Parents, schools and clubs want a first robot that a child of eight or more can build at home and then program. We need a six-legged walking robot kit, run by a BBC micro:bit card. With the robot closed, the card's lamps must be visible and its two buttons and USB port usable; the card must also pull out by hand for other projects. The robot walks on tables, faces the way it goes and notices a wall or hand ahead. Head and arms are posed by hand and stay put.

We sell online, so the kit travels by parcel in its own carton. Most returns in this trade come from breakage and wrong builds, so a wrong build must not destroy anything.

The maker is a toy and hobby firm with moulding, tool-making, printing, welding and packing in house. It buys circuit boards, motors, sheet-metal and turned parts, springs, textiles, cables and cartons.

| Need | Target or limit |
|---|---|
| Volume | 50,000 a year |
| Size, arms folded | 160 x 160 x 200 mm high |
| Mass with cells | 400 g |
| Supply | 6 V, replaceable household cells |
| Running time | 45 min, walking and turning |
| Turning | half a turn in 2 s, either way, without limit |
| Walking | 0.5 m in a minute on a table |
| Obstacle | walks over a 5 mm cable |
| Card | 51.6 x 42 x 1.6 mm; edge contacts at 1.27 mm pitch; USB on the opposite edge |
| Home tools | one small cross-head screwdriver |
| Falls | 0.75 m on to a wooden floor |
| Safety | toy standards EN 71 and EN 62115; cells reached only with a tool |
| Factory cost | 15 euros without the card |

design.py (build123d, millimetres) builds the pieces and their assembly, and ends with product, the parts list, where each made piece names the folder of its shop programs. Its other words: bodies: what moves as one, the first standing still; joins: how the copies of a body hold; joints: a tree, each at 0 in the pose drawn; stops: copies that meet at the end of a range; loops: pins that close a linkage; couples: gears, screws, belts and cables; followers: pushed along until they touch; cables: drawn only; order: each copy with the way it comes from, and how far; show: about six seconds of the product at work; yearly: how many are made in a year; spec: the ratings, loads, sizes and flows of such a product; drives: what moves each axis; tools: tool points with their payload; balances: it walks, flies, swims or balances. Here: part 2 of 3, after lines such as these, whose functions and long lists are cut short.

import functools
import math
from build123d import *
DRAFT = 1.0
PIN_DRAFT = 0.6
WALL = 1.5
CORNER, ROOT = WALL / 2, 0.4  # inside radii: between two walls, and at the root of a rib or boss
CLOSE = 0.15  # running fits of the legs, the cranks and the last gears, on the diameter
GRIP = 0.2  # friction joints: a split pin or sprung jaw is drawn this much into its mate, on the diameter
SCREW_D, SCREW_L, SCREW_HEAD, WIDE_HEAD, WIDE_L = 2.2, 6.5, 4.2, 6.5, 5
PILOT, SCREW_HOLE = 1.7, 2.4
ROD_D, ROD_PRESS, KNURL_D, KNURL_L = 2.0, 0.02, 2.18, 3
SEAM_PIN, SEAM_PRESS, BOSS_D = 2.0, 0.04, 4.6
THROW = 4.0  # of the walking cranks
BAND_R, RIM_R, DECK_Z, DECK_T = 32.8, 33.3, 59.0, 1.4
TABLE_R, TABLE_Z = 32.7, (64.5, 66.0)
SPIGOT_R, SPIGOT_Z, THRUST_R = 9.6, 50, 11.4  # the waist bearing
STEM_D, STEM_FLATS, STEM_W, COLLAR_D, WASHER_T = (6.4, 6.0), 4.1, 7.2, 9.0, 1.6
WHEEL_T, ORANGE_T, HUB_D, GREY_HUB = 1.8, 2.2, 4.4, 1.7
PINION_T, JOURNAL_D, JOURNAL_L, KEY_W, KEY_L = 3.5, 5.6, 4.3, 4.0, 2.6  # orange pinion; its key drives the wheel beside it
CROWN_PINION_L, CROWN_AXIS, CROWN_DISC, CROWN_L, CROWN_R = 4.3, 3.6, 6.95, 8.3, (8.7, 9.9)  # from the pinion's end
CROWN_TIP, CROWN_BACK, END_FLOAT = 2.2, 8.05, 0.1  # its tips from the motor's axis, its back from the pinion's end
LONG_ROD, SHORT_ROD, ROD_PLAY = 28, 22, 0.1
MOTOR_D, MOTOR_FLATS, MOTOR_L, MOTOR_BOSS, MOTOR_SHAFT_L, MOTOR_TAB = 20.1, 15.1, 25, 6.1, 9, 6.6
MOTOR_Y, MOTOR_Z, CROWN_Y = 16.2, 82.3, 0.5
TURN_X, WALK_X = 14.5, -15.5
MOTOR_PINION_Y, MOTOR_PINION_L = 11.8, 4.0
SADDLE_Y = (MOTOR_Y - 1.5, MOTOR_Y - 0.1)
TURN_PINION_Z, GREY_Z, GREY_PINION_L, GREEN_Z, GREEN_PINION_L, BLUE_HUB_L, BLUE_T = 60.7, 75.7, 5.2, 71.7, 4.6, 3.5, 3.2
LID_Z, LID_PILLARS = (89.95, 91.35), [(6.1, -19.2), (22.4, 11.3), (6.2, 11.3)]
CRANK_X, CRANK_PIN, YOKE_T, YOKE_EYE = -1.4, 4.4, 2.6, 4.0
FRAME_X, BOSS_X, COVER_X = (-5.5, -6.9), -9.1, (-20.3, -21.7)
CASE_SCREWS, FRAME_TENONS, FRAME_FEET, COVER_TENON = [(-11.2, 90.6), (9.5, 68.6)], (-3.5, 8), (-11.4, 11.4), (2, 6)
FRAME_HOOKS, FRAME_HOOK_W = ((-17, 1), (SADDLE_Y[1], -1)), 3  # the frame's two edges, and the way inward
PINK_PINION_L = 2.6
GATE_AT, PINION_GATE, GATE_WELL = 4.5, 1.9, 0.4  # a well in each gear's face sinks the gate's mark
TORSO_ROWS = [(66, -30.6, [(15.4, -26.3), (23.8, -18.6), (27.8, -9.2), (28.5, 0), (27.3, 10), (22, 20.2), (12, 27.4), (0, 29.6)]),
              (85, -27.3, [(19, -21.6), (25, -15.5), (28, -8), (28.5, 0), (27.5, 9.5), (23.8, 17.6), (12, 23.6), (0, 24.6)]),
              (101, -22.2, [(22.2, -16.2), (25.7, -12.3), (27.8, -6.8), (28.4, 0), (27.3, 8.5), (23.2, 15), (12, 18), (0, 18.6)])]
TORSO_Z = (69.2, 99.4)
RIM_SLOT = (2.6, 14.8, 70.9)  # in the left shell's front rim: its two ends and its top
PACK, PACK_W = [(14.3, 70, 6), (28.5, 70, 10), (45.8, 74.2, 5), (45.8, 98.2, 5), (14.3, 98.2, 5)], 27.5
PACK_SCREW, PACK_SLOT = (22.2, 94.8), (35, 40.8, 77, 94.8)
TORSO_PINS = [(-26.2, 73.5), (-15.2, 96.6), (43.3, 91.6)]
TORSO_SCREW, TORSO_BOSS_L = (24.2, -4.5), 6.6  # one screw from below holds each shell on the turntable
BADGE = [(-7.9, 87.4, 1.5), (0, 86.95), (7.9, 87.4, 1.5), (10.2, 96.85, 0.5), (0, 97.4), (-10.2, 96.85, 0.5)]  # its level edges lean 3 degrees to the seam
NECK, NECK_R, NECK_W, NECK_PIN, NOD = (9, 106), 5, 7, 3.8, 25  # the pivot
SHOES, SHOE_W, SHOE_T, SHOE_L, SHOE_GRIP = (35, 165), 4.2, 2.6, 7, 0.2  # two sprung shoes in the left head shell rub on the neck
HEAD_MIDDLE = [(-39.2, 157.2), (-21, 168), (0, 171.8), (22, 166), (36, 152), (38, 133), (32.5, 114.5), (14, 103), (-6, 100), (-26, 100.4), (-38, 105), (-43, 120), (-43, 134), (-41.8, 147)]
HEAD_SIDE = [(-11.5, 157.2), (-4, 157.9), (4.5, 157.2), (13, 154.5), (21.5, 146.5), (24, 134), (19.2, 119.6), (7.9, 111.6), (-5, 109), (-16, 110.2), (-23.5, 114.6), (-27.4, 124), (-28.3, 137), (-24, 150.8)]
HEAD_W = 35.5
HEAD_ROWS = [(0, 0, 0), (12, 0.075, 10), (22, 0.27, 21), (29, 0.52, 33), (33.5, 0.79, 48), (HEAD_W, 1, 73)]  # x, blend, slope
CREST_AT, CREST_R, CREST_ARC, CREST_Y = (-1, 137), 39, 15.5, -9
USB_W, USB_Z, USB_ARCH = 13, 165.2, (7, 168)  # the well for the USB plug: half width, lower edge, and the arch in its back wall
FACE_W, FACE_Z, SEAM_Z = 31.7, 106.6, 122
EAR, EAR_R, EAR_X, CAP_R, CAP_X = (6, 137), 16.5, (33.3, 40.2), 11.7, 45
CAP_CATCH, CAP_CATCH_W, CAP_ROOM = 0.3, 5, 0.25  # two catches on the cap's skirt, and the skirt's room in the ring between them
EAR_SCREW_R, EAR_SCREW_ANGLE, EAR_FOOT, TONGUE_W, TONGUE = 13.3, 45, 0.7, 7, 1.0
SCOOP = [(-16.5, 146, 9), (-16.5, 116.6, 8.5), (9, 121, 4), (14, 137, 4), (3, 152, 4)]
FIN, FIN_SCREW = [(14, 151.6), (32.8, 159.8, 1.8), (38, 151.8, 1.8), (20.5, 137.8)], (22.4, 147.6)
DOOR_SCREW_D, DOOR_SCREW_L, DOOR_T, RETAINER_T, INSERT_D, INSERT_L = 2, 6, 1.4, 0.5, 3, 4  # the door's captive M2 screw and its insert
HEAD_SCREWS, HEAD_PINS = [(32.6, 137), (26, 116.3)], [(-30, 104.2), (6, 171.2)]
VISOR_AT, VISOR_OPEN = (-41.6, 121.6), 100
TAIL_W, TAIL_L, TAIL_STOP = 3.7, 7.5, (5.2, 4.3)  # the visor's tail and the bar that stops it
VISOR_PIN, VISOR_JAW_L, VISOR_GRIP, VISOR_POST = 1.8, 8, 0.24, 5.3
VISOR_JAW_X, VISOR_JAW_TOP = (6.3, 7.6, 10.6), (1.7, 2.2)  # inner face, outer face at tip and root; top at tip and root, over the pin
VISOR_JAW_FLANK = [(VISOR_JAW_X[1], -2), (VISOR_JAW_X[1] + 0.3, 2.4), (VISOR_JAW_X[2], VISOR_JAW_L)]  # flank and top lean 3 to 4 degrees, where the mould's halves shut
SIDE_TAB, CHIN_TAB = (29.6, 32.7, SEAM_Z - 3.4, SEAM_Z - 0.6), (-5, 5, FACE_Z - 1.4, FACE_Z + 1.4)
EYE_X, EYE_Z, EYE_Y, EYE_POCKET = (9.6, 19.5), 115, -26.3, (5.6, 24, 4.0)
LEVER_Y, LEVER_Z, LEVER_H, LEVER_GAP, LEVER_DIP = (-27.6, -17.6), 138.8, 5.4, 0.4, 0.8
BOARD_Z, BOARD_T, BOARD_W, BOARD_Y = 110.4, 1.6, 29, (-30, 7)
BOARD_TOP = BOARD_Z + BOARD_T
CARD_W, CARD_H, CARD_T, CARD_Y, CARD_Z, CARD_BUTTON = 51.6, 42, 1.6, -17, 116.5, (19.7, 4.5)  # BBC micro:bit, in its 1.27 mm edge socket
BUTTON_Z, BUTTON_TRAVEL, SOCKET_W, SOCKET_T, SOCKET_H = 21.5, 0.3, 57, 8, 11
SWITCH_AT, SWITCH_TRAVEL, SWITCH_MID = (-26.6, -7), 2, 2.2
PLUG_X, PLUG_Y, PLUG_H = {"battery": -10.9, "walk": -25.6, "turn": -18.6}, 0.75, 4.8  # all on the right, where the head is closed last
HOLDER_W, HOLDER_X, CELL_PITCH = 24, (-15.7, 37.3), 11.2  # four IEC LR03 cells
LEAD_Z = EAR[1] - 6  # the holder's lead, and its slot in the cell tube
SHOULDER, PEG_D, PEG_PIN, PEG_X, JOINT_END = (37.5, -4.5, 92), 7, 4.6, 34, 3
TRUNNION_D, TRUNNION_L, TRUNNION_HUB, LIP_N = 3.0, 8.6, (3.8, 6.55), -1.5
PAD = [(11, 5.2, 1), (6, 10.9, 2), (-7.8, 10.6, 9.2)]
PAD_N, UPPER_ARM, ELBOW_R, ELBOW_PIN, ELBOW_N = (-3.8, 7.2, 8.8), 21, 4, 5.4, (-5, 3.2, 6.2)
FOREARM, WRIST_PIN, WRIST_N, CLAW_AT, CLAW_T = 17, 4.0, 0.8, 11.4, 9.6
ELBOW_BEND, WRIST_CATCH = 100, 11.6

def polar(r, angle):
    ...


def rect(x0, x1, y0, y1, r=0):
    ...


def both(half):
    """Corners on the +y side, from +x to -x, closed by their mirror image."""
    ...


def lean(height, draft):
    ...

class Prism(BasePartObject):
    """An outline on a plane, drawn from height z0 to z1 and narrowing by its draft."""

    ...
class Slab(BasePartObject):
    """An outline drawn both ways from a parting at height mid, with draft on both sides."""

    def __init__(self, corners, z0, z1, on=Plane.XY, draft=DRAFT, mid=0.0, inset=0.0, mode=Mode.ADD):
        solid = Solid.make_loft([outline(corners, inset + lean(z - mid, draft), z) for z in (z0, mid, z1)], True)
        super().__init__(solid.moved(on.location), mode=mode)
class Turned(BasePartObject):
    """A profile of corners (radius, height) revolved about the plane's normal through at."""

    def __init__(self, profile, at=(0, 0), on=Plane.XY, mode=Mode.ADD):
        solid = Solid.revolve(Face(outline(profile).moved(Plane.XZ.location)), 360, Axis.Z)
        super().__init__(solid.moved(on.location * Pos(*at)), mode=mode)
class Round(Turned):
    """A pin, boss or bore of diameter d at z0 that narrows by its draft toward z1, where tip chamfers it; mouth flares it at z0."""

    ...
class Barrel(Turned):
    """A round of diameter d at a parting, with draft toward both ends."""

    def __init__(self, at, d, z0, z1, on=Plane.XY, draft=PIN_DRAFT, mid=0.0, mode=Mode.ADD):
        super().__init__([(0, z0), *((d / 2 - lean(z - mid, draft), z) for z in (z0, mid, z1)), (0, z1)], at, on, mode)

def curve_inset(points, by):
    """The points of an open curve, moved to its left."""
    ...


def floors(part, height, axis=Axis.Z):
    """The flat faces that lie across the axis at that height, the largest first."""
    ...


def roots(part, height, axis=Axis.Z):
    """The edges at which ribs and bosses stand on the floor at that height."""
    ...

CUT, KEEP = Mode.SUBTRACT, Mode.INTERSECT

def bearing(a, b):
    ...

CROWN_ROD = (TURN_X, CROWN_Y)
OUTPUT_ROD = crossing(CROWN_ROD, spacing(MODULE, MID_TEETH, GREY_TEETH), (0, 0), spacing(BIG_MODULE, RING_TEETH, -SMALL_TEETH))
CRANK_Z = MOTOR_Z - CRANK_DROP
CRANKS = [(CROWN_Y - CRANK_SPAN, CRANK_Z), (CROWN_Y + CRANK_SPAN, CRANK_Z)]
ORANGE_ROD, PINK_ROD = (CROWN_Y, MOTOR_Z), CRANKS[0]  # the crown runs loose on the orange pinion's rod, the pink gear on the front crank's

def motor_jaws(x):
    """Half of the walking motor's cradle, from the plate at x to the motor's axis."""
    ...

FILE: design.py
def make_walking_cover():
    (x0, x1), foot, (lobe_y, lobe_z), (_, screw_y) = COVER_X, TABLE_Z[1], CASE_SCREWS[0], TORSO_SCREW
    post, back = BOSS_D - 2 * lean(x0 - FRAME_X[1], PIN_DRAFT), WALK_X + CROWN_AXIS - CROWN_BACK
    with BuildPart() as cover:
        Prism([(-12, foot), (screw_y - 4, foot), (screw_y - 4, TORSO_Z[0] + 0.4, 0.5), (screw_y + 4, TORSO_Z[0] + 0.4, 0.5), (screw_y + 4, foot), (SADDLE_Y[1], foot), (SADDLE_Y[1], LID_Z[0]),
               (lobe_y + 5, LID_Z[0]), (lobe_y + 3.2, lobe_z + 3.4, 2.5), (lobe_y - 3.3, lobe_z + 3.4, 3), (-15.5, CRANK_Z, 3)], x1, x0, Plane.YZ, 0)
        Prism(rect(*COVER_TENON, TABLE_Z[0], foot + 1), x1, x0, Plane.YZ, 0)
        motor_jaws(x1)
        Round(PINK_ROD, BOSS_D, x0, BOSS_X - PINK_PINION_L - WHEEL_T - 0.6, Plane.YZ)  # keeps the pink gear in mesh
        Round(PINK_ROD, ROD_D + 0.6, BOSS_X - PINK_PINION_L - WHEEL_T - 0.6, x0 + 2, Plane.YZ, mouth=0.3, mode=CUT)
        Round(CRANKS[1], BOSS_D, x0, x0 + 2, Plane.YZ)
        Round(ORANGE_ROD, 5, x1, CRANK_X - SHORT_ROD, Plane.YZ)
        for at, mouth in ((PINK_ROD, x0 + 2), (CRANKS[1], x0 + 2), (ORANGE_ROD, x0)):
            Round(at, ROD_D + ROD_PLAY, mouth, CRANK_X - SHORT_ROD, Plane.YZ, 0, mouth=0.2, mode=CUT)
        Round((CROWN_Y + CROWN_R[0], MOTOR_Z), 3, x0, back - END_FLOAT, Plane.YZ, 30)  # backs the crown where it meshes
        for at in CASE_SCREWS:
            with BuildPart():
                Round(at, post + 2.1, x0, x0 + 1.2, Plane.YZ, 0)
                Round(at, post + 0.08, x0 + 1.2, x0, Plane.YZ, 0, mouth=0.3, mode=CUT)
                Prism(rect(-20, 20, max(at[1] - 5, foot), 100), x0, x0 + 2, Plane.YZ, 0, mode=KEEP)
            Round(at, SCREW_HOLE, x1, x0, Plane.YZ, mode=CUT)
        for z in (MOTOR_Z - 5, MOTOR_Z + 5):  # locate the right torso shell
            Round((8, z), 2.6, x1, x0, Plane.YZ, 0, mode=CUT)
    return cover.part


def saddle(z):
    """Half of the turning motor's front seat, from height z to the motor's axis."""
    Prism(rect(TURN_X - 5, TURN_X + 5, SADDLE_Y[0] - 0.3, SADDLE_Y[1]), z, MOTOR_Z, draft=0.55)
    Round((TURN_X, MOTOR_Z), MOTOR_BOSS + 0.1, -SADDLE_Y[0] + 1, -MOTOR_Y, Plane.XZ, 0, mode=CUT)


def make_turntable():
    (z0, z1), slot, (screw_x, screw_y) = TABLE_Z, COLLAR_D / 2 + 0.1, TORSO_SCREW
    outer, inner = (section(torso_body(inset), Plane.XY.offset(TORSO_Z[0])).face().outer_wire() for inset in (0, WALL))
    collar = [Solid.make_loft([Wire(edge.transform_geometry(Matrix([[f, 0, 0, 0], [0, f, 0, 0], [0, 0, 1, z1 - TORSO_Z[0]]])).edges()), edge], True) for edge, f in ((outer, 1.006), (inner, 0.997))]
    with BuildPart() as table:
        Round((0, 0), 2 * TABLE_R, z0, z1)
        with BuildPart():  # the spigot centres it in the gear ring's hub, and reaches down to guide the yoke
            Round((0, 0), 2 * SPIGOT_R, z0, SPIGOT_Z, draft=0.55, tip=0.6)
            for side in (1, -1):
                Prism(rect(side * (slot + WALL), side * 12, -12, 12), DECK_Z - 0.5, SPIGOT_Z, draft=-0.55, mode=CUT)
                Prism([(side * x, y, r) for x, y, r in both([(SPIGOT_R - 1.3, 1.6, 1), (slot + WALL + 0.1, 5.4, 0.5)])], DECK_Z - 0.5, z0, mode=CUT)
        add(collar[0] - collar[1])
        fillet(roots(table, z0) + floors(table, z1)[0].edges(), CORNER)
        saddle(z1)
        Prism(rect(TURN_X - 4.5, TURN_X + 3.5, 20, 21.5), z1, MOTOR_Z - MOTOR_FLATS / 2 - 0.05)
        for at in LID_PILLARS:
            Round(at, BOSS_D + 0.3, z1, LID_Z[0], draft=0.55)
        Round(OUTPUT_ROD, JOURNAL_D + 3, z1, TURN_PINION_Z + PINION_T + JOURNAL_L - 0.1)
        Round(CROWN_ROD, 4.6, z1, GREEN_Z - 0.1)
        fillet(roots(table, z1), ROOT)
        for at in LID_PILLARS:
            Round(at, PILOT + 0.1, LID_Z[0], LID_Z[0] - 8, mouth=0.2, mode=CUT)
            Round(at, 2.2, z0, LID_Z[0] - 10, mode=CUT)
        Round(OUTPUT_ROD, JOURNAL_D + CLOSE, z0, z0 + 5, draft=0.52, mouth=0.25, mode=CUT)
        Round(CROWN_ROD, ROD_D - ROD_PRESS, GREEN_Z - 0.1, z1 - 0.3, draft=0, mouth=0.2, mode=CUT)
        reach = STEM_W / 2 + THROW + 0.35
        Prism(both([(slot, reach - 2.3, 1), (2, reach, 1), (-2, reach, 1), (-slot, reach - 2.3, 1)]), SPIGOT_Z, z1, draft=-0.55, mode=CUT)
        for side in (1, -1):  # the torso shells are screwed to these from below
            Round((side * screw_x, screw_y), SCREW_HEAD + 3, z1, TORSO_Z[0])
            Round((side * screw_x, screw_y), SCREW_HEAD + 0.4, z0, TORSO_Z[0] - WALL, mouth=0.2, mode=CUT)
            Round((side * screw_x, screw_y), SCREW_HOLE, TORSO_Z[0] - WALL, TORSO_Z[0], mode=CUT)
        for y in FRAME_FEET:
            Prism(rect(*FRAME_X, y - 1, y + 1), z0, z1, draft=0, inset=-0.05, mode=CUT)
        for y, way in FRAME_HOOKS:
            Prism(rect(FRAME_X[0], FRAME_X[0] - FRAME_HOOK_W, y, y + way * 2.6), z0, z1, draft=0, inset=-0.1, mode=CUT)
        Prism(rect(*COVER_X, *COVER_TENON), z0, z1, draft=0, inset=-0.05, mode=CUT)
    return table.part


def make_gearbox_lid():
    (z0, z1), (front, rear), crown, face = LID_Z, FRAME_TENONS, MOTOR_Z - CROWN_AXIS + END_FLOAT, YOKE_T / 2 + 0.05
    with BuildPart() as lid:
        Prism([(-8.3, front - 3.7, 1), (-3, front - 3.7, 1), (-3, -21.6, 1), (9.5, -21.6, 2), (20, -14, 3), (25.6, -4, 3), (25.6, 8.5, 3), (24.1, 13.2, 1), (21, 15.6), (21, 27, 2), (8, 27, 2), (8, 17), (3, rear + 4),
               (-8.3, rear + 4, 1)], z0, z1, draft=0)
        saddle(z0)
        for at in (CROWN_ROD, OUTPUT_ROD):
            Round(at, BOSS_D, z0, crown + CROWN_L)
        Round((TURN_X, CROWN_Y + CROWN_R[0]), 2.2, z0, crown + CROWN_BACK, tip=0.3)  # backs the crown where it meshes
        with Locations(Pos(*OUTPUT_ROD) * Rot(0, 0, bearing(CROWN_ROD, OUTPUT_ROD))):
            Prism(rect(1.15, 2.6, -1.5, 1.5), z0, GREY_Z + GREY_PINION_L + WHEEL_T + GREY_HUB + 0.15, draft=0.55)  # keeps the grey gear down
        for at in (CROWN_ROD, OUTPUT_ROD):
            Round(at, ROD_D + ROD_PLAY, crown + CROWN_L, z1, draft=0, mouth=0.3 * (at == CROWN_ROD), mode=CUT)
        channel = [(face + 2.9, 4.5), (face, 4.5, 0.5), (face, -4.5, 0.5), (face + 2.9, -4.5), (face + 2.9, -3.1), (face + 1.4, -3.1), (face + 1.4, 3.1), (face + 2.9, 3.1)]
        with Locations((0, CROWN_Y)):
            Prism(channel, z0, CRANK_Z - 2.5, draft=0.55)  # keeps the yoke and its cranks against the frame
        for y in FRAME_TENONS:
            Prism(rect(*FRAME_X, y - 2, y + 2), z0, z1, draft=0, inset=-0.05, mode=CUT)
        for at in LID_PILLARS[:2]:
            Round(at, SCREW_HOLE, z1, z0, mode=CUT)
        Round(LID_PILLARS[2], PILOT, z0, z0 - 2.5, tip=0.3)
    return lid.part


# Torso


@functools.cache
def torso_body(inset):
    sections = []
    for z, front, side in TORSO_ROWS:
        half = curve_inset([(-side[0][0], side[0][1]), (0, front), *side, (-side[-2][0], side[-2][1])], inset * 1.03)[1:-1]
        points = [(x, y, z) for x, y in half[1:] + [(-x, y) for x, y in half[-2:0:-1]]]
        sections.append(Wire([Edge.make_three_point_arc(points[-1], (0, half[0][1], z), points[0]), Edge.make_spline(points, parameters=list(range(len(points))))]))
    return Solid.make_loft(sections).moved(Pos(0, 0, -0.2 - inset / 10))


def torso_form(inset, floor=0.0):
    """The left half of torso, backpack and neck, smaller by inset; floor lowers its open underside."""
    (y, z), start = NECK, -1 if inset else 0
    with BuildPart() as pack:
        Prism(PACK, start, PACK_W - inset, Plane.YZ, PIN_DRAFT, inset)
        fillet(pack.faces().sort_by(Axis.X)[-1].edges(), 2.4 - inset)
    with BuildPart() as form:
        add(torso_body(inset))
        Prism(rect(-45, 45, TORSO_Z[0] - floor, TORSO_Z[1] - inset), start, 35, Plane.YZ, PIN_DRAFT, mode=KEEP)
        add(pack.part)
        Prism([(y - NECK_R, 96), (y + NECK_R, 96), (y + NECK_R, z + NECK_R, NECK_R - 0.1), (y - NECK_R, z + NECK_R, NECK_R - 0.1)], start, NECK_W - 2 * inset, Plane.YZ, inset=inset)
    return form.part


def badge_window():
    return Prism(BADGE, 17, 32, Plane.XZ, 0, mode=Mode.PRIVATE)


def wire_way():
    """The opening at the top of the neck."""
    return Prism(rect(NECK[0] - 7, NECK[0] + 7, NECK[1] + 1.6, NECK[1] + 9), -1, 3.6, Plane.YZ, 3, mode=Mode.PRIVATE)


def tied_boss(at, d, x0, x1, toward, within):
    """A boss along x that widens toward the wall at x1, with a rib to the wall beside it, trimmed to the body within."""
    with BuildPart() as boss:
        Round(at, d, x0, x1, Plane.YZ, -0.55)
        Prism(rect(0, 7, -0.5, 0.5), x0 + 0.5, x1, Plane((0, *at), x_dir=(0, *polar(1, toward)), z_dir=(1, 0, 0)), -0.55)
        add(within, mode=KEEP)
    add(boss.part)


def seam_socket(at):
    """Cuts the socket of a seam pin; the pin crushes its three ribs."""
    with BuildPart() as socket:
        Round(at, SEAM_PIN - SEAM_PRESS, 0, 3.2, Plane.YZ, 0, mouth=0.2)
        for turn in (0, 120, 240):
            Turned([(0, 0.5), (0.3, 1), (0.3, 3.2), (0, 3.2)], [a + b for a, b in zip(at, polar((SEAM_PIN - GRIP) / 2 + 0.3, turn))], Plane.YZ, mode=CUT)
    add(socket.part, mode=CUT)


@functools.cache
def torso_half():
    """What both shells share, as the left one."""
    (x, y, z), (screw_x, screw_y), foot = SHOULDER, TORSO_SCREW, TORSO_Z[0]
    within, (y0, y1, z0, z1) = torso_form(WALL / 2), PACK_SLOT
    with BuildPart() as shell:
        add(torso_form(0))
        add(torso_form(WALL, 1), mode=CUT)
        add([badge_window(), wire_way()], mode=CUT)
        Round(NECK, NECK_PIN + CLOSE, NECK_W, 3, Plane.YZ, 0, mouth=0.4, mode=CUT)  # the eye for the head's pin
        with BuildPart():  # the boss that is screwed to the turntable
            Prism([(screw_x - 2.3, screw_y - 2.2, 2.1), (30, screw_y - 2.4), (30, screw_y + 2.4), (screw_x - 2.3, screw_y + 2.2, 2.1)], foot, foot + TORSO_BOSS_L, draft=0)
            Prism([(20, foot - 1), (30, foot - 1), (30, foot + TORSO_BOSS_L), (20, foot + TORSO_BOSS_L - 0.2)], -10, 10, Plane.XZ, 0, mode=KEEP)
            add(torso_form(WALL / 2, 2), mode=KEEP)
        Round(TORSO_SCREW, PILOT + 0.1, foot, foot + TORSO_BOSS_L - 1, mouth=0.2, mode=CUT)
        Prism(rect(y0, y1, z0, z1, 2), PACK_W + 0.1, PACK_W - 0.6, Plane.YZ, 30, mode=CUT)
        Round((y, z), PEG_D, 27.3, PEG_X, Plane.YZ)
        Round((y, z), PEG_PIN, PEG_X, x + JOINT_END, Plane.YZ, tip=0.3)  # the screw seats on its end, clear of the joint
        Round((y, z), PILOT + 0.1, x + JOINT_END, PEG_X + 0.6, Plane.YZ, mouth=0.2, mode=CUT)
        Round((y, z), 3.8, 26, PEG_X - WALL, Plane.YZ, mode=CUT)
        for dz in (-4.6, 4.6):  # these ribs keep the motor in its cradle
            Prism(rect(MOTOR_Y + MOTOR_L + 0.2, 45, MOTOR_Z + dz - 0.65, MOTOR_Z + dz + 0.65), PACK_W - 1, 9, Plane.YZ, 0.55)
        for at, toward in zip(TORSO_PINS, (180, 90, 0)):
            tied_boss(at, 4.0, 0, 30, toward, within)
    return shell.part


def make_left_torso_shell():
    with BuildPart() as shell:
        add(torso_half())
        tied_boss(PACK_SCREW, 6.3, 0, 30, 90, torso_form(WALL / 2))
        Round(PACK_SCREW, SCREW_HEAD + 0.2, WALL, PACK_W + 1, Plane.YZ, -0.55, mode=CUT)
        Round(PACK_SCREW, SCREW_HOLE, WALL, 0, Plane.YZ, mode=CUT)
        for at in TORSO_PINS:
            Round(at, SEAM_PIN, 0, -2.8, Plane.YZ, 0, tip=0.3)
        for z in (LID_Z[0] - 0.75, LID_Z[1] + 0.75):  # grip the gearbox lid's edge
            Prism(rect(-1.5, 7, z - 0.65, z + 0.65), 27.4, 23, Plane.YZ)
        Prism(rect(*RIM_SLOT[:2], TORSO_Z[0] - 1, RIM_SLOT[2]), 22, 33, Plane.XZ, 0, mode=CUT)
    return shell.part


def make_right_torso_shell():
    with BuildPart() as left:
        add(torso_half())
        tied_boss(PACK_SCREW, BOSS_D, 0, 30, 90, torso_form(WALL / 2))
        Round(PACK_SCREW, PILOT + 0.15, 0, 16, Plane.YZ, mouth=0.2, mode=CUT)
        for at in TORSO_PINS:
            seam_socket(at)
        for z in (MOTOR_Z - 5, MOTOR_Z + 5):  # stand in the walking cover
            Round((8, z), 2.55, 27, -COVER_X[0], Plane.YZ, tip=0.3)
    with BuildPart() as shell:
        add(mirror(left.part, Plane.YZ, mode=Mode.PRIVATE))
    return shell.part


def make_chest_badge():
    with BuildPart() as flange:
        Prism(BADGE, 17, 30, Plane.XZ, 0, -0.9)
        Prism(rect(-12, 12, 80, 97.5), 17, 30, Plane.XZ, 0, mode=KEEP)
        add(torso_body(WALL + 0.1), mode=KEEP)
    with BuildPart() as badge:
        Prism(BADGE, 17, 30, Plane.XZ, 0, 0.08)
        add(torso_body(-0.15), mode=KEEP)
        add(flange.part)
        add(torso_body(WALL + 1.0), mode=CUT)
    return badge.part


# Head. Its two shells meet in a middle seam


@functools.cache
def head_body(inset):
    sections = []
    for x, blend, slope in HEAD_ROWS:
        row = [(a + (c - a) * blend, b + (d - b) * blend) for (a, b), (c, d) in zip(HEAD_MIDDLE, HEAD_SIDE)]
        across, along = polar(inset, slope)
        row = curve_inset([row[-1], *row, *row[:2]], -across)[1:-1]
        sections.append([(x - (inset if x == HEAD_W else along), *p) for p in row])
    sections = [[(-x, y, z) for x, y, z in row] for row in sections[:0:-1]] + sections
    steps = [0]
    for a, b in zip(HEAD_MIDDLE, HEAD_MIDDLE[1:] + HEAD_MIDDLE[:1]):
        steps.append(steps[-1] + math.dist(a, b))
    return Solid.make_loft([Wire([Edge.make_spline(row, parameters=steps)]) for row in sections])


def crest(inset):
    arc, low = CREST_ARC - inset, CREST_R - CREST_ARC
    with BuildPart() as ridge:
        with BuildSketch(Plane.XZ.offset(-CREST_AT[0])):
            with Locations((0, CREST_AT[1] + low)):
                Circle(arc)
        revolve(axis=Axis((0, *CREST_AT), (1, 0, 0)))
        Prism([(0, CREST_Y + inset), (20, CREST_Y + inset + 0.6), (20, 60), (-20, 60), (-20, CREST_Y + inset + 0.6)], 150, 180, draft=0, mode=KEEP)
    return ridge.part


def face_opening(inset=0.0):
    """The room that visor and sensor surround take in the shells."""
    wide = FACE_W + 0.2
    with BuildPart() as room:  # its chin edge meets the seam at 4 degrees
        Prism([(FACE_W, 195), (FACE_W, FACE_Z + 2.2, 15), (0, FACE_Z - 0.2), (-FACE_W, FACE_Z + 2.2, 15), (-FACE_W, 195)], 0, 70, Plane.XZ, 0, inset)
        Prism([(wide, -70), (wide, -15.4, 5), (16, CREST_Y - 1, 25), (0, CREST_Y - 0.1), (-16, CREST_Y - 1, 25), (-wide, -15.4, 5), (-wide, -70)], 90, 200, draft=0, inset=inset, mode=KEEP)
    return room.part


def ear_seat(inset):
    """The scoop and the round seat in the side of the head, deeper by inset."""
    floor, rim, top = EAR_X[0] - inset, EAR_R + 0.1 + inset, HEAD_W + 1
    with BuildPart() as seat:
        Prism(SCOOP, HEAD_W + 0.3, floor, Plane.YZ, 52, -0.4 - 1.6 * inset)
        fillet(floors(seat, floor, Axis.X)[0].edges(), CORNER + inset)
        Turned([(0, floor), (rim, floor, CORNER + inset), (rim + lean(top - floor, PIN_DRAFT), top), (0, top)], EAR, Plane.YZ)
    return seat.part


def head_form(inset):
    """The left half of the head, smaller by inset."""
    with BuildPart() as form:
        add([head_body(inset), crest(inset)])
        Prism(rect(-60, 60, 90, 190), -1 if inset else 0, 50, Plane.YZ, 0, mode=KEEP)
        add(ear_seat(inset), mode=CUT)
        if inset == WALL:
            fillet(form.edges(Select.NEW), CORNER)
    return form.part


def neck_opening():
    return Prism(rect(NECK[0] - 7.9, NECK[0] + 7.9, 90, NECK[1] + 3), -1, NECK_W + 0.15, Plane.YZ, 3, mode=Mode.PRIVATE)


LEVER_FLOOR = HEAD_W - 1.4
LEVER_POCKET = rect(LEVER_Y[0] - 0.15, LEVER_Y[1] + 0.1, LEVER_Z - LEVER_H / 2 - 0.12, LEVER_Z + LEVER_H / 2 + 0.12)
LEVER_ARM, LEVER_BACK = CARD_Y - CARD_T / 2 - CARD_BUTTON[1] - LEVER_GAP, LEVER_FLOOR - LEVER_DIP - 1.2
LEVER_PIVOT = (LEVER_FLOOR + 0.7, LEVER_Y[1] - 0.65)
EAR_SCREWS = [(EAR[0] + y, EAR[1] + z) for y, z in (polar(EAR_SCREW_R, EAR_SCREW_ANGLE + turn) for turn in (0, 180))]


def cell_way(wider, corner):
    """The room for the cell holder, seen along x."""
    (y, z), half = EAR, HOLDER_W / 2 + 0.15 + wider
    return rect(y - half, y + half, z - half, z + half, corner)


def neck_shoe(angle):
    """A spring that stands in from the wall and rubs on the neck at that angle; beyond its free length a web ties it to the pivot's boss."""
    on, face, tip = Plane((0, *NECK), x_dir=(0, *polar(1, angle)), z_dir=(1, 0, 0)), NECK_R - 0.05 - SHOE_GRIP, NECK_W - 3.1
    with BuildPart() as shoe:
        Prism(rect(face, face + SHOE_T, -SHOE_W / 2, SHOE_W / 2), tip, 36, on, -0.55)
        Prism([(face - 0.1, tip + 1.4), (face + 0.8, tip - 0.1), (face - 0.1, tip - 0.1)], -SHOE_W, SHOE_W, Plane(on.origin, x_dir=on.x_dir, z_dir=-on.y_dir), 0, mode=CUT)
        Prism(rect(1, face + 0.5, -0.6, 0.6), NECK_W - 1.3 + SHOE_L, 36, on, -0.55)
    add(shoe.part)


def board_lip(z, within):
    """Keeps the board's rear corner down, from height z."""
    with BuildPart() as lip:
        Prism(rect(0.5, BOARD_Y[1] - 0.5, z + 0.1, z + 1.4), 26.6, 36, Plane.YZ, -0.55)
        add(within, mode=KEEP)
    add(lip.part)

@functools.cache
def head_half():
    """What both shells share, as the left one."""
    within = head_form(WALL / 2)
    with BuildPart() as shell:
        add(head_form(0))
        add(head_form(WALL), mode=CUT)
        add([face_opening(), neck_opening()], mode=CUT)
        with BuildPart():  # the wall behind the USB notch
            Prism(rect(CREST_Y + 0.4, CREST_Y + 1.6, USB_Z, 172), 0, 30, Plane.YZ, -0.55)
            Prism([(-1, USB_Z - 1), (USB_ARCH[0], USB_Z - 1), (USB_ARCH[0], USB_ARCH[1] - 0.2, 0.8), (-1, USB_ARCH[1])], -CREST_Y, -CREST_Y - 3, Plane.XZ, 0, mode=CUT)
            add(within, mode=KEEP)
        with BuildPart(mode=CUT):  # the sunk panel on the crest's front
            Prism([(0, 171.4), (9, 170.6), (9, 180), (0, 180)], -CREST_Y + 1, -CREST_Y - 0.3, Plane.XZ, 0)
            Round((0, CREST_AT[1] + CREST_R - CREST_ARC), 2 * CREST_ARC - 3.4, -CREST_Y + 1, -CREST_Y - 1, Plane.XZ, 0, mode=KEEP)
        with BuildPart():  # rails for the board and the pivot pin
            Prism([(-22, BOARD_Z - 1.3), (BOARD_Y[1] + 1.4, BOARD_Z - 1.3), (BOARD_Y[1] + 1.4, BOARD_TOP), (BOARD_Y[1] + 0.1, BOARD_TOP), (BOARD_Y[1] + 0.1, BOARD_Z - 0.05), (-22, BOARD_Z - 0.05)], 26.6, 36, Plane.YZ, -0.55)
            Prism([(CARD_Y - 5.4, BOARD_TOP + 7), (CARD_Y - 4.1, BOARD_TOP + 7), (CARD_Y - 4.1, BOARD_TOP + SOCKET_H + 0.1), (CARD_Y, BOARD_TOP + SOCKET_H + 0.1), (CARD_Y, BOARD_TOP + SOCKET_H + 1.4), (CARD_Y - 5.4, BOARD_TOP + SOCKET_H + 1.4)], 26.6, 36, Plane.YZ, -0.55)
            Prism(rect(SWITCH_AT[1] - 5.6, PLUG_Y + 1.2, BOARD_Z - 2, BOARD_Z), 26, 28.3, Plane.YZ, 0, mode=CUT)  # room for the pins of switch and socket
            Prism(LEVER_POCKET, LEVER_BACK, 36, Plane.YZ, -DRAFT, -1.1)
            Round(NECK, NECK_PIN + 0.05, NECK_W + 0.15, 36, Plane.YZ, -0.55)
            Prism(rect(NECK[0] - 0.5, NECK[0] + 0.5, 98, NECK[1]), NECK_W + 0.6, 36, Plane.YZ, -0.55)
            add(within, mode=KEEP)
        with BuildPart() as tube:  # half of the closed tube that the cell holder slides in, on a foot that rounds its root
            floor = EAR_X[0] - WALL
            Prism(cell_way(WALL + ROOT + 0.25, 4.1), floor, HEAD_W, Plane.YZ, -DRAFT)
            Prism(cell_way(WALL + 0.15, 3.6), floor, 0, Plane.YZ, 0.55)
            Prism(cell_way(0, 2), floor, 0, Plane.YZ, -0.55, mode=CUT)
            fillet(floors(tube, floor, Axis.X)[0].edges() + roots(tube, floor, Axis.X), ROOT)
            Prism(cell_way(0.28, 2.3), 0.3, 0, Plane.YZ, -20, mode=CUT)
            add(within, mode=KEEP)
        Round(NECK, NECK_PIN, NECK_W + 0.15, NECK_W - 2.8, Plane.YZ, 0, tip=0.5)
        Prism(LEVER_POCKET, LEVER_FLOOR, 37, Plane.YZ, -DRAFT, mode=CUT)
        (front, low, _), (_, high, _) = LEVER_POCKET[::2]
        Prism(rect(front, LEVER_PIVOT[1] - 0.6, low, high), LEVER_FLOOR - LEVER_DIP, LEVER_FLOOR, Plane.YZ, 0, mode=CUT)  # the lever rocks on what is left of the floor
        Prism(rect(LEVER_ARM - 3.1, LEVER_ARM + 0.4, low, high), LEVER_BACK - 1, LEVER_FLOOR, Plane.YZ, 0, mode=CUT)
        for at, toward in zip(HEAD_PINS, (250, 90)):
            tied_boss(at, 4.0, 0, 34, toward, within)
    return shell.part


def ear_sector(profile, width, mode=Mode.ADD):
    """A profile (radius, x) turned about the ear's axis, so wide at the ear's front, and flat toward the cell tube."""
    with BuildPart() as sector:
        Turned(profile, EAR, Plane.YZ)
        Prism(rect(EAR[0] - 2 * EAR_R, EAR[0] - min(c[0] for c in profile) - 0.02, EAR[1] - width / 2, EAR[1] + width / 2), 20, 50, Plane.YZ, 0, mode=KEEP)
    add(sector.part, mode=mode)


def make_left_head_shell():
    within, seat = head_form(WALL / 2), HEAD_W + 0.1 - RETAINER_T
    with BuildPart() as shell:
        add(head_half())
        board_lip(BOARD_TOP, within)
        with BuildPart():
            for angle in SHOES:
                neck_shoe(angle)
            add(within, mode=KEEP)
        Prism(cell_way(-0.05, 7.1), EAR_X[0] - WALL - ROOT - 0.1, EAR_X[0] + 1, Plane.YZ, 0, mode=CUT)
        Prism(cell_way(-0.05, 7.1), EAR_X[0] - 1.2, EAR_X[0] + 0.1, Plane.YZ, -35, mode=CUT)  # leads the holder in
        ear_sector(rect(EAR_R - WALL - TONGUE - 0.2, EAR_R + 0.1, EAR_X[0] - WALL - ROOT - 0.1, EAR_X[0]), TONGUE_W + 0.4, CUT)  # takes the door's tongue
        Barrel(FIN_SCREW, INSERT_D + 3, seat - INSERT_L - 2, seat, Plane.YZ, mid=34)
        Round(FIN_SCREW, INSERT_D + 3, seat, HEAD_W + 1, Plane.YZ, -DRAFT, mode=CUT)
        Round(FIN_SCREW, INSERT_D, seat, seat - INSERT_L - 0.9, Plane.YZ, 0, mode=CUT)
        for at, toward in zip(HEAD_SCREWS, (0, -40)):
            tied_boss(at, BOSS_D, 0, 34, toward, within)
            Round(at, PILOT + 0.15, 0, 15, Plane.YZ, mouth=0.2, mode=CUT)
        for at in HEAD_PINS:
            Round(at, SEAM_PIN, 0, -2.8, Plane.YZ, 0, tip=0.3)
    return shell.part


def make_right_head_shell():
    within, y, z = head_form(WALL / 2), SWITCH_AT[1], BOARD_TOP + SWITCH_MID
    with BuildPart() as left:
        add(head_half())
        board_lip(BOARD_TOP + PLUG_H, within)
        Prism(rect(EAR[0] + HOLDER_W / 2 - 1, EAR[0] + HOLDER_W / 2 + 3, LEAD_Z - 1.2, LEAD_Z + 1.2), 5 - HOLDER_X[0], 0, Plane.YZ, -0.55, mode=CUT)
        Prism(rect(EAR[0] - 0.75, EAR[0] + 0.75, EAR[1] - 6, EAR[1] + 6), EAR_X[0] - 1, 0.1 - HOLDER_X[0], Plane.YZ, 0.55)  # the holder's end stop
        for at in EAR_SCREWS:
            Round(at, SCREW_HOLE, EAR_X[0] - WALL - 0.1, EAR_X[0], Plane.YZ, mode=CUT)
        Prism([(9.6, 153.6), (14.4, 151.8), (13.6, 156.4), (11.6, 157)], HEAD_W - 1.2, HEAD_W + 2.8, Plane.YZ, 6)
        Prism(rect(y - 3 - SWITCH_TRAVEL / 2, y + 3 + SWITCH_TRAVEL / 2, z - 2.35, z + 2.35), HEAD_W - 2.5, HEAD_W + 0.3, Plane.YZ, 0, mode=CUT)
        for at, toward in zip(HEAD_SCREWS, (0, -40)):
            tied_boss(at, 6.4, 0, 34, toward, within)
            Round(at, SCREW_HEAD + 0.25, WALL, 38, Plane.YZ, -0.55, mode=CUT)
            Round(at, SCREW_HOLE, WALL, 0, Plane.YZ, mode=CUT)
        for at in HEAD_PINS:
            seam_socket(at)
    with BuildPart() as shell:
        add(mirror(left.part, Plane.YZ, mode=Mode.PRIVATE))
    return shell.part


def usb_notch():
    return Prism([(USB_W, -6), (7.3, -20.6, 1.5), (-7.3, -20.6, 1.5), (-USB_W, -6)], 155, 190, draft=0, mode=Mode.PRIVATE)


def make_visor():
    y, z = VISOR_AT
    with BuildPart() as visor:
        add(head_body(0))
        add(head_body(WALL), mode=CUT)
        with BuildPart():  # the cheeks of the USB notch
            Prism(rect(-USB_W - 0.3, USB_W + 0.3, USB_Z - 0.2, 180), 30, 5, Plane.XZ)
            add(head_body(WALL / 2), mode=KEEP)
        add(face_opening(0.15), mode=KEEP)
        Prism(rect(-40, 40, -60, 0), SEAM_Z + 0.15, 90, draft=0, mode=CUT)
        add(usb_notch(), mode=CUT)
        Prism(rect(y - 3, y + 3, z - 3, z + 2.3), -7.9, 7.9, Plane.YZ, 0, mode=CUT)
        Prism([(y - 1.2, z), (y + 0.5, z), (y + 0.1, z + 2.5), (y - 1.2, z + 2.5)], -TAIL_W - 0.1, TAIL_W + 0.1, Plane.YZ, 0)
        Round(VISOR_AT, 3, -TAIL_W - 0.25, TAIL_W + 0.25, Plane.YZ, 0)
        Round(VISOR_AT, VISOR_PIN, -VISOR_JAW_X[1], VISOR_JAW_X[1], Plane.YZ, 0)
        tail = [(y - 0.3, z - 1.3), (y + 0.45, z - 1.55), (y + 1.7, z - TAIL_L), (y + 3, z - TAIL_L)]
        with BuildPart():  # the tail and its three ribs
            Prism([*tail, (y + 1.3, z)], -TAIL_W, TAIL_W, Plane.YZ, 0)
            for x in (0.6 - TAIL_W, 0, TAIL_W - 0.6):
                Prism(rect(x - 0.55, x + 0.55, z - TAIL_L - 1, z + 11), 1 - y, -5 - y, Plane.XZ, 0.55)
            Prism([*tail, (y + 4.2, z - 1, 3), (y + 3, z + 3, 3), (y - 0.7, z + 10)], -5, 5, Plane.YZ, 0, mode=KEEP)
    return visor.part


def make_sensor_surround():
    (x0, x1, half), (y, z), back = EYE_POCKET, VISOR_AT, -BOARD_Y[0] + 0.1
    bar_y, bar_z, pin, post, root = y + TAIL_STOP[0], z + TAIL_STOP[1], VISOR_PIN / 2, TAIL_W + 0.35, y + VISOR_JAW_L
    grip, (jaw_in, _, jaw_out), (tip_top, root_top) = z + pin - VISOR_GRIP, VISOR_JAW_X, VISOR_JAW_TOP
    pockets = [rect(side * x0, side * x1, EYE_Z - half, EYE_Z + half, half - 0.1) for side in (1, -1)]
    with BuildPart() as surround:
        add(head_body(0))
        add(head_body(WALL), mode=CUT)
        add(face_opening(0.1), mode=KEEP)
        with BuildPart():
            for pocket in pockets:
                Prism(pocket, back, 46, Plane.XZ, -DRAFT, -0.9)
            add(head_body(WALL / 2), mode=KEEP)
        with BuildPart():  # three tabs behind the shells
            for side in (1, -1):
                Prism([(side * x, height) for x, height, _ in rect(*SIDE_TAB)], 36, 27, Plane.XZ)
            Prism(rect(*CHIN_TAB), 43, 34, Plane.XZ)
            add(head_body(WALL - 0.3), mode=KEEP)
            add(head_body(0) - head_body(WALL + 0.1) - face_opening(0.1), mode=CUT)
        Prism(rect(-40, 40, -60, 0), SEAM_Z - 0.15, 190, draft=0, mode=CUT)
        Prism([(-14, z + 0.3), (-7.6, z - 1.7), (7.6, z - 1.7), (14, z + 0.3)], -y + 4, -y - 4, Plane.XZ, 0, mode=CUT)  # room for the visor's edge
        for side in (1, -1):
            with BuildPart():  # a post backs the visor's pin and carries the stop bar
                Prism(rect(side * post, side * 7.2, z - 7, z - 1.9), 3 - y, -root - 2.2, Plane.XZ, 0.55)
                add(head_body(WALL / 2), mode=KEEP)
            with BuildPart():
                Prism(rect(side * post, side * VISOR_POST, z - 3, z + root_top + 0.2), -y, -root - 2.2, Plane.XZ, 0.55)
                Slab(rect(side * (post - 0.05), side * (VISOR_POST + 0.05), z + root_top, bar_z + 2.2), -bar_y, -root - 2.2, Plane.XZ, 0.55, -root)
                Prism([(y + pin + 0.05, z - 3), (root + 3, z - 3), (root + 3, z + 8), (bar_y, z + 8), (bar_y, z + 0.9), (y + pin + 0.05, z + 0.8)], -8, 8, Plane.YZ, 0, mode=KEEP)
            Prism([(y - 1.4, z - 2.6), (y + 1.5, z - 2.6), (y + 1.5, z - pin), (y - 0.8, z - pin), (y - 1.4, z - pin - 0.4)], side * post, side * 7.8, Plane.YZ, 0)  # the pin lies on this ledge
            with BuildPart():  # a long jaw, wider at its root, presses the pin down and keeps it with a lip; its tip shows in the seam
                Prism([(root + 2.2, grip + 0.12), (root + 2.2, z + 2.7), (root, z + 2.7), (root, z + root_top), (y - pin, z + tip_top), (y - 1.75, z + 1.2), (y - 1.75, z + 0.9), (y - 1.05, grip - 0.4), (y - pin, grip - 0.4), (y - pin, grip)],
                      side * 6, side * 11, Plane.YZ, 0)
                Prism([(side * x, y + deep) for x, deep in [(jaw_in, -2), *VISOR_JAW_FLANK, (jaw_out, VISOR_JAW_L + 2.2), (jaw_in + 0.15, VISOR_JAW_L + 2.2)]], z - 1, z + 3, draft=0, mode=KEEP)
        Prism(rect(root, root + 2.2, z + 2.6, bar_z + 2.05), -jaw_out, jaw_out, Plane.YZ, 0)
        Prism([(bar_y, bar_z), (root + 0.1, bar_z), (root + 0.1, bar_z + 2.05), (bar_y, bar_z + 2)], -5, 5, Plane.YZ, 0)
        for side, pocket in zip((1, -1), pockets):
            Prism(pocket, 46, back + 1.3, Plane.XZ, mode=CUT)
            Prism(rect(side * sum(EYE_X) / 2 - 0.6, side * sum(EYE_X) / 2 + 0.6, EYE_Z - half - 0.1, EYE_Z + half + 0.1), back + 1, back + 5.5, Plane.XZ)
            for x in EYE_X:
                Round((side * x, EYE_Z), 5.3, back, back + 1.4, Plane.XZ, 0, mode=CUT)
    return surround.part


def ear_ring():
    x0, x1 = EAR_X  # its foot is chamfered for the seat's round corner
    Turned([(EAR_R - EAR_FOOT, x0), (EAR_R, x0 + EAR_FOOT), (EAR_R, HEAD_W + 0.1), (EAR_R - 0.07, x1 - 1.4), (EAR_R - 1.3, x1), (CAP_R + 0.1, x1), (CAP_R + 0.1, x1 - 0.6), (CAP_R - 1, x1 - 0.6), (CAP_R - 1, x1 - 2), (CAP_R + 0.2, x1 - 2),
            (CAP_R + 0.2, x1 - WALL), (EAR_R - WALL - 0.6, x1 - WALL), (EAR_R - WALL - 0.04, x1 - WALL - 0.6), (EAR_R - WALL, x0 + 2.9), (EAR_R - WALL, x0)], EAR, Plane.YZ)


def make_right_ear_ring():
    with BuildPart() as ring:  # drawn on the left, and turned round to its side
        ear_ring()
        for y, z in EAR_SCREWS:  # screwed from inside the head
            Round((2 * EAR[0] - y, z), 2 * SCREW_D, EAR_X[1] - 1, EAR_X[0], Plane.YZ)
            Round((2 * EAR[0] - y, z), PILOT + 0.1, EAR_X[0], EAR_X[1] - 1.3, Plane.YZ, mouth=0.2, mode=CUT)
    return ring.part


def make_fin_ear_ring():
    base = HEAD_W + 0.1
    with BuildPart() as ring:  # it is the door of the cell holder
        Prism(FIN, base, base + 3.6, Plane.YZ, 3)
        Prism([(base + 3.6, 24), (base + 2, 39), (base + 5, 39), (base + 5, 24)], 130, 170, draft=0, mode=CUT)
        Round(EAR, 2 * EAR_R - 1, base - 1, base + 5, Plane.YZ, 0, mode=CUT)
        ear_ring()
        inner, under = EAR_R - WALL, EAR_X[0] - WALL - 0.15  # the tongue tucks under the shell, across from the screw
        ear_sector([(inner, EAR_X[0] + EAR_FOOT), (inner, under - 1.6), (EAR_R + TONGUE, under - 1.6, 0.6), (EAR_R + TONGUE, under), (EAR_R, under), (EAR_R, EAR_X[0] + EAR_FOOT)], TONGUE_W)
        Prism([(18.9, 149.9), (26, 152.8, 0.8), (28.6, 148, 0.8), (22, 143.6)], base + 5, base + DOOR_T, Plane.YZ, inset=-0.2, mode=CUT)
        Round(FIN_SCREW, SCREW_HOLE, base, base + 2, Plane.YZ, 0, mode=CUT)
    return ring.part


def make_ear_cap():
    rise, grip = CAP_X - EAR_X[1] - 0.3, CAP_R - 1
    ball = (CAP_R ** 2 + rise ** 2) / (2 * rise)
    with BuildPart() as cap:  # z = 0 is the ear ring's face
        with Locations((0, 0, rise + 0.3 - ball)):
            Sphere(ball, rotation=(0, 90, 0))
        Round((0, 0), 2 * CAP_R, -0.6, 6, draft=0, mode=KEEP)
        Round((0, 0), 2 * (grip - CAP_ROOM), -0.6, -2.8, draft=0)
        with BuildPart():  # the catches snap behind the ring's lip; skirt and ring go oval to let them pass
            Turned([(0, -0.6), (grip, -0.6), (grip, -2.05), (grip + CAP_CATCH, -2.05), (grip + CAP_CATCH, -2.15), (grip - 0.05, -2.8), (0, -2.8)])
            Prism(rect(-CAP_R, CAP_R, -CAP_CATCH_W / 2, CAP_CATCH_W / 2), -0.6, -2.8, draft=0, mode=KEEP)
        Prism(rect(-1.1, 1.1, grip - 2, CAP_R), -2.8, GATE_WELL - 2.8, draft=15, mode=CUT)  # a notch sinks the gate's mark clear of the cell holder
        with BuildPart(mode=CUT):
            with Locations((0, 0, rise + 0.3 - ball)):
                Sphere(ball - WALL, rotation=(0, 90, 0))
            Round((0, 0), 2 * (CAP_R - 2.2), -3, 6, mode=KEEP)
        with BuildPart(mode=CUT):
            Prism(rect(-8.5, 8.5, -2.2, 2.2, 2.1), 6, 1, draft=0)
            with Locations((0, 0, rise + 0.3 - ball)):
                Sphere(ball - 0.5, rotation=(0, 90, 0), mode=CUT)
    return cap.part


def make_button_lever():
    (y0, y1), x, half, knob = LEVER_Y, LEVER_FLOOR + 0.05, LEVER_H / 2, HEAD_W + 2.2
    tip, front, catch = CARD_BUTTON[0] - 2.7, LEVER_ARM - 2, LEVER_BACK - 0.1
    finger = [(catch - 9, front), (catch - 6.5, front - 0.95), (catch, front - 1.6), (catch, front - 0.6), (catch - 6, front), (catch - 6, front + 0.4), (catch, front)]  # springs out behind the shell
    with BuildPart() as lever:  # the left one, about its middle plane; turned over, it is the right one. Pressed in, it rocks on its round end and its arm swings back onto the card's button.
        Slab([(x, y0), (knob, y0, 0.6), (knob, y0 + 2.2, 0.6), (HEAD_W, y0 + 2.4), (HEAD_W, y1, 0.65), (x, y1, 0.65), (x, LEVER_ARM), (tip, LEVER_ARM), (tip, front), *finger, (x, front)], -half, half, draft=0.55)
    return lever.part


def make_switch_slider():
    wall = HEAD_W - WALL - 0.1
    with BuildPart() as slider:  # z runs out of the head
        Prism(rect(-5.6, 5.6, -2.7, 2.4), wall - 1.2, wall, draft=0)
        Prism(rect(-2.5, 2.5, -2.1, 2.1), wall, HEAD_W + 2.4)
        chamfer(slider.edges().group_by(Axis.Z)[-1].sort_by(Axis.X)[::3], 0.9)
        Prism(rect(-2.2, 2.2, -1.9, 1.9), wall - 1.2, wall - 3.5)
        Prism(rect(-1.05, 1.05, -0.8, 0.8), wall - 3.5, -SWITCH_AT[0] + 6.3, draft=0, mode=CUT)  # takes the switch's lever
    return slider.part


# Arms


def make_shoulder_joint():
    x0, x1, half = PEG_X + 0.15 - SHOULDER[0], JOINT_END - 0.15, (PEG_PIN - GRIP) / 2
    with BuildPart() as joint:
        Barrel((0, 0), 7.3, x0, x1, Plane.YZ)
        Round((0, 0), TRUNNION_D, -TRUNNION_L, TRUNNION_L, Plane.XZ, 0)
        Round((0, 0), TRUNNION_HUB[0], -TRUNNION_HUB[1], TRUNNION_HUB[1], Plane.XZ, 0)
        with BuildPart(mode=CUT):  # slit, so that its two flats spring on the peg
            Round((0, 0), PEG_PIN + 0.2, x0, x1, Plane.YZ)
            Prism(rect(-half, half, -3, 3), x0, x1, Plane.YZ, PIN_DRAFT, mode=KEEP)
            Prism(rect(-0.45, 0.45, -5, 0), x0, x1, Plane.YZ, PIN_DRAFT)
    return joint.part


def upper_arm_form(inset):
    n0, _, top = PAD_N
    with BuildPart() as form:
        Prism(both(PAD), n0 - inset, top, draft=2.5, inset=inset)
        with Locations((1, 0, top - inset - 34 + inset)):
            Sphere(34 - inset, rotation=(0, 90, 0), mode=KEEP)
        Prism(rect(7 + inset, UPPER_ARM - ELBOW_R - 0.2 if inset else UPPER_ARM, inset - ELBOW_R + 0.2, ELBOW_R - 0.2 - inset), n0 - inset, ELBOW_N[1] - 0.3 - inset)
        if not inset:
            Prism([(9, 2), (UPPER_ARM - ELBOW_R - 0.4, 2), (UPPER_ARM - ELBOW_R - 0.8, 4.6), (9, 6)], -2.9, 2.9, Plane.XZ, 0)
    return form.part


def peg_notch():
    return Prism([(-4.3, PAD_N[0] - 1), (4.3, PAD_N[0] - 1), (3.8, 3.9, 3.7), (-3.8, 3.9, 3.7)], -25, -4, Plane.YZ, 0, mode=Mode.PRIVATE)


def pad_window(side):
    """A window in the pad, through which the mould forms the lip beneath it."""
    return Prism(rect(-3.4, -0.2, side * 3.9, side * 6.87), 10, LIP_N, draft=0.55, mode=Mode.PRIVATE)


def elbow_room():
    return Prism(rect(-6, ELBOW_R + 0.35, -6, 6), ELBOW_N[0] - 1, ELBOW_N[1], mode=Mode.PRIVATE)


def wrist_window():
    return Prism(rect(WRIST_CATCH - 2.8, WRIST_CATCH, -2.45, 2.45), 5.2, WRIST_N - WRIST_PIN / 2 - 0.5, draft=0.55, mode=Mode.PRIVATE)


def make_upper_arm():
    n0, eye, bore, band = PAD_N[0], (UPPER_ARM, 0), ELBOW_PIN / 2 + 0.1, (ELBOW_PIN - 0.1 - GRIP) / 2
    with BuildPart() as arm:
        add(upper_arm_form(0))
        add(upper_arm_form(1.2), mode=CUT)
        Barrel(eye, 2 * ELBOW_R, ELBOW_N[0], ELBOW_N[1] - 0.1, mid=n0)
        Turned([(0, ELBOW_N[1]), (bore + 0.3, ELBOW_N[1]), (bore, ELBOW_N[1] - 0.4), (bore - 0.04, -1.2), (band, -1.8), (band - 0.03, ELBOW_N[0]), (0, ELBOW_N[0])], eye, mode=CUT)  # the band grips the pin's prongs
        Round(eye, ELBOW_PIN + 0.6, ELBOW_N[0], ELBOW_N[0] + 1.3, mode=CUT)
        Prism(rect(12, 13.3, -3, 3), 2, n0)
        add(peg_notch(), mode=CUT)
        flat = (TRUNNION_D - GRIP) / 2
        mouth = [(2.1, -3.2), (flat, -2.1), (flat - 0.03, 0.8), (0.8, 1.4), (0.7, 6.2, 0.6)]  # slit, so that the jaws spring on the trunnion
        for side in (1, -1):
            with BuildPart():
                Prism(rect(-2.8, 2.8, side * (TRUNNION_HUB[1] + 0.05), side * 8.45), 9, -3.1, draft=0.55)
                add(upper_arm_form(0.6), mode=KEEP)
                Prism(mouth + [(-c[0], *c[1:]) for c in mouth[::-1]], -8.7, 8.7, Plane.XZ, 0, mode=CUT)
            add(pad_window(side), mode=CUT)
            lip = [(-2.65, -0.9), (-1.9, -0.9), (-1.3, LIP_N), (-1.3, LIP_N - 0.3), (-2.1, -3.1), (-2.65, -3.1)]  # snaps under the trunnion's hub
            Prism(lip, -side * 4.4, -side * 7, Plane.XZ, 0)
    return arm.part


def make_forearm():
    n0, n1, top = ELBOW_N
    with BuildPart() as arm:
        Slab(both([(FOREARM, 4.3), (FOREARM - 2, 4.3), (1, 3.4)]), -3.6, 5.2, mid=WRIST_N)
        add(elbow_room(), mode=CUT)
        Round((0, 0), 2 * ELBOW_R, n1, top, tip=0.4)
        Round((0, 0), ELBOW_PIN, n1, n0 + 1.1)
        bead = ELBOW_PIN / 2 + 0.13
        Turned([(0, n0 + 1.25), (bead - 0.22, n0 + 1.25), (bead, n0 + 1.1), (bead, n0 + 0.9), (bead - 0.5, n0), (0, n0)])  # snaps into the eye's counterbore
        Round((0, 0), ELBOW_PIN - 2.3, n0, top - WALL, mode=CUT)
        Prism(rect(-3, 3, -0.65, 0.65), n0, n1 - 0.3, draft=0.55, mode=CUT)  # splits the pin into two prongs, with flats that let them close
        for side in (1, -1):
            Prism(rect(side * 2.1, side * 3.4, -3, 3), n0, -0.8, draft=0.55, mode=CUT)
        bore, band = WRIST_PIN / 2 + 0.1, (WRIST_PIN - GRIP) / 2
        Turned([(0, FOREARM), (bore + 0.3, FOREARM), (bore, FOREARM - 0.3), (bore - 0.03, WRIST_CATCH + 2.2), (band, WRIST_CATCH + 1.6), (band, WRIST_CATCH - 1), (0, WRIST_CATCH - 1)], (0, WRIST_N), Plane.YZ, mode=CUT)
        add(wrist_window(), mode=CUT)
        Prism(rect(ELBOW_R + 1.4, WRIST_CATCH - 4, -2.3, 2.3), -3.6, 3.6, mode=CUT)
    return arm.part


def make_claw():
    half, x = CLAW_T / 2, CLAW_AT
    jaws = both([(x + 9.8, 2.2), (x + 9.4, 5.2, 1.5), (x + 0.5, 10.6, 4), (x - 9.9, 7.6, 8.4)])
    with BuildPart() as claw:  # the wrist's face lies on x = 0
        Slab(jaws, -half, half)
        for side in (1, -1):
            Prism(jaws, side * half, side * 0.6, inset=1.2, mode=CUT)
        Barrel((x, 0), 13.2, -half + 0.4, half - 0.4)
        Slab(rect(x + 5.2, x + 9, -2.9, 2.9), -half + 0.2, half - 0.2)
        Barrel((x, 0), 10.8, -half, half, draft=-PIN_DRAFT, mode=CUT)
        Slab(rect(x, x + 12, -1.7, 1.7), -half - 1, half + 1, draft=-PIN_DRAFT, mode=CUT)
        Slab(rect(0.05, 2.1, -4.2, 4.2, 0.5), -4.3, 4.3)
        pin, catch = WRIST_PIN / 2, WRIST_CATCH - FOREARM - 0.1  # a split pin that grips in the forearm and snaps into its window
        Turned([(0, 0.3), (pin, 0.3), (pin, catch), (pin + 0.25, catch), (pin + 0.25, catch - 0.4), (pin - 0.5, catch - 1.9), (0, catch - 1.9)], on=Plane.YZ)
        Slab(rect(catch - 3, -0.6, -0.75, 0.75, 0.6), -3, 3, draft=-PIN_DRAFT, mode=CUT)
        for side in (1, -1):
            Prism(rect(catch - 3, -2.5, -3, 3), side * 1.5, side * 3, draft=0, mode=CUT)
    return claw.part


# Board


def board_outline():
    (y0, y1), w = BOARD_Y, BOARD_W
    half = [(22.5, y0, 1), (w, y0 + 7.5, 1), (w, y1, 1), (NECK_W + 1.5, y1, 1), (NECK_W + 1.5, NECK[0] - NECK_R - 2, 1)]
    return half + [(-x, y, r) for x, y, r in half[::-1]]


def make_carrier_board():
    with BuildPart() as board:
        Prism(board_outline(), 0, BOARD_T, draft=0)
        for dy in (-4.1, 4.1):
            Round((SWITCH_AT[0], SWITCH_AT[1] + dy), 1.5, 0, BOARD_T, draft=0, mode=CUT)  # for the switch's legs
    return board.part


# Bought pieces


def tapping_screw(length, flange=0.0):
    r, head = SCREW_D / 2, SCREW_HEAD / 2
    seat = [(head, 0.6), (flange / 2, 0.5), (flange / 2, 0)] if flange else [(head, 0)]
    with BuildPart() as screw:
        Turned([(0, 1.8), (1.4, 1.8), (head, 1.05), *seat, (r, 0), (r, 1.75 - length), (0.2, -length), (0, -length)])
        for turn in (0, 90):
            Prism(rect(-1.2, 1.2, -0.25, 0.25), 1.8, 0.7, Plane.XY.rotated((0, 0, turn)), 8, mode=CUT)
    return screw.part


def make_screw():
    return tapping_screw(SCREW_L)


def make_wide_head_screw():
    return tapping_screw(WIDE_L, WIDE_HEAD)


def make_door_screw():
    with BuildPart() as screw:
        Turned([(0, 1.6), (1.2, 1.6), (2, 0.7), (2, 0), (DOOR_SCREW_D / 2, 0), (DOOR_SCREW_D / 2, 0.25 - DOOR_SCREW_L), (0.75, -DOOR_SCREW_L), (0, -DOOR_SCREW_L)])
        for turn in (0, 90):
            Prism(rect(-1.05, 1.05, -0.25, 0.25), 1.6, 0.6, Plane.XY.rotated((0, 0, turn)), 8, mode=CUT)
    return screw.part


def make_screw_retainer():
    with BuildPart() as retainer:  # pushed over the thread behind the door, it keeps the screw in the door
        Turned(rect(DOOR_SCREW_D / 2 - 0.03, 2.4, 0, RETAINER_T))
    return retainer.part


def make_door_insert():
    with BuildPart() as insert:
        Turned(rect(DOOR_SCREW_D / 2, INSERT_D / 2, -INSERT_L, 0))
    return insert.part


def make_washer():
    with BuildPart() as washer:
        Turned(rect(3.2, 6, 0, WASHER_T))
    return washer.part


def knurl(z0, z1):
    with PolarLocations(0, 8):
        Prism([(ROD_D / 2 - 0.1, -0.2), (KNURL_D / 2, 0), (ROD_D / 2 - 0.1, 0.2)], z0, z1, draft=0)


def rod(length):
    with BuildPart() as pin:
        Turned([(0, 0), (ROD_D / 2 - 0.2, 0), (ROD_D / 2, 0.2), (ROD_D / 2, length - 0.2), (ROD_D / 2 - 0.2, length), (0, length)])
        knurl(0.4, KNURL_L)
    return pin.part


def make_long_rod():
    return rod(LONG_ROD)


def make_short_rod():
    return rod(SHORT_ROD)


def make_motor():
    with BuildPart() as motor:  # the can's front lies on z = 0
        for slim, z0, z1 in ((0, 0, 5 - MOTOR_L), (1, 5 - MOTOR_L, -MOTOR_L)):
            with BuildSketch(Plane.XY.offset(z0)):
                Circle((MOTOR_D - slim) / 2)
                Rectangle(MOTOR_D + 1, MOTOR_FLATS - slim, mode=KEEP)
            extrude(amount=z1 - z0)
        fillet(motor.faces().sort_by(Axis.Z)[-1].edges(), 0.9)
        Round((0, 0), MOTOR_BOSS, -MOTOR_L - 1.5, 1.6, draft=0)
        Round((0, 0), ROD_D + 0.04, -2.6, 1.6, draft=0, mode=CUT)
        for x in (-MOTOR_TAB, MOTOR_TAB):
            Prism(rect(x - 0.2, x + 0.2, -1, 1), -MOTOR_L, -MOTOR_L - 2.5, draft=0)
    return motor.part


def make_motor_shaft():
    with BuildPart() as shaft:
        Round((0, 0), ROD_D, -2.5, MOTOR_SHAFT_L, draft=0, tip=0.2)
        knurl(MOTOR_Y - MOTOR_PINION_Y + 0.8, MOTOR_Y - MOTOR_PINION_Y + 0.8 + KNURL_L)
    return shaft.part
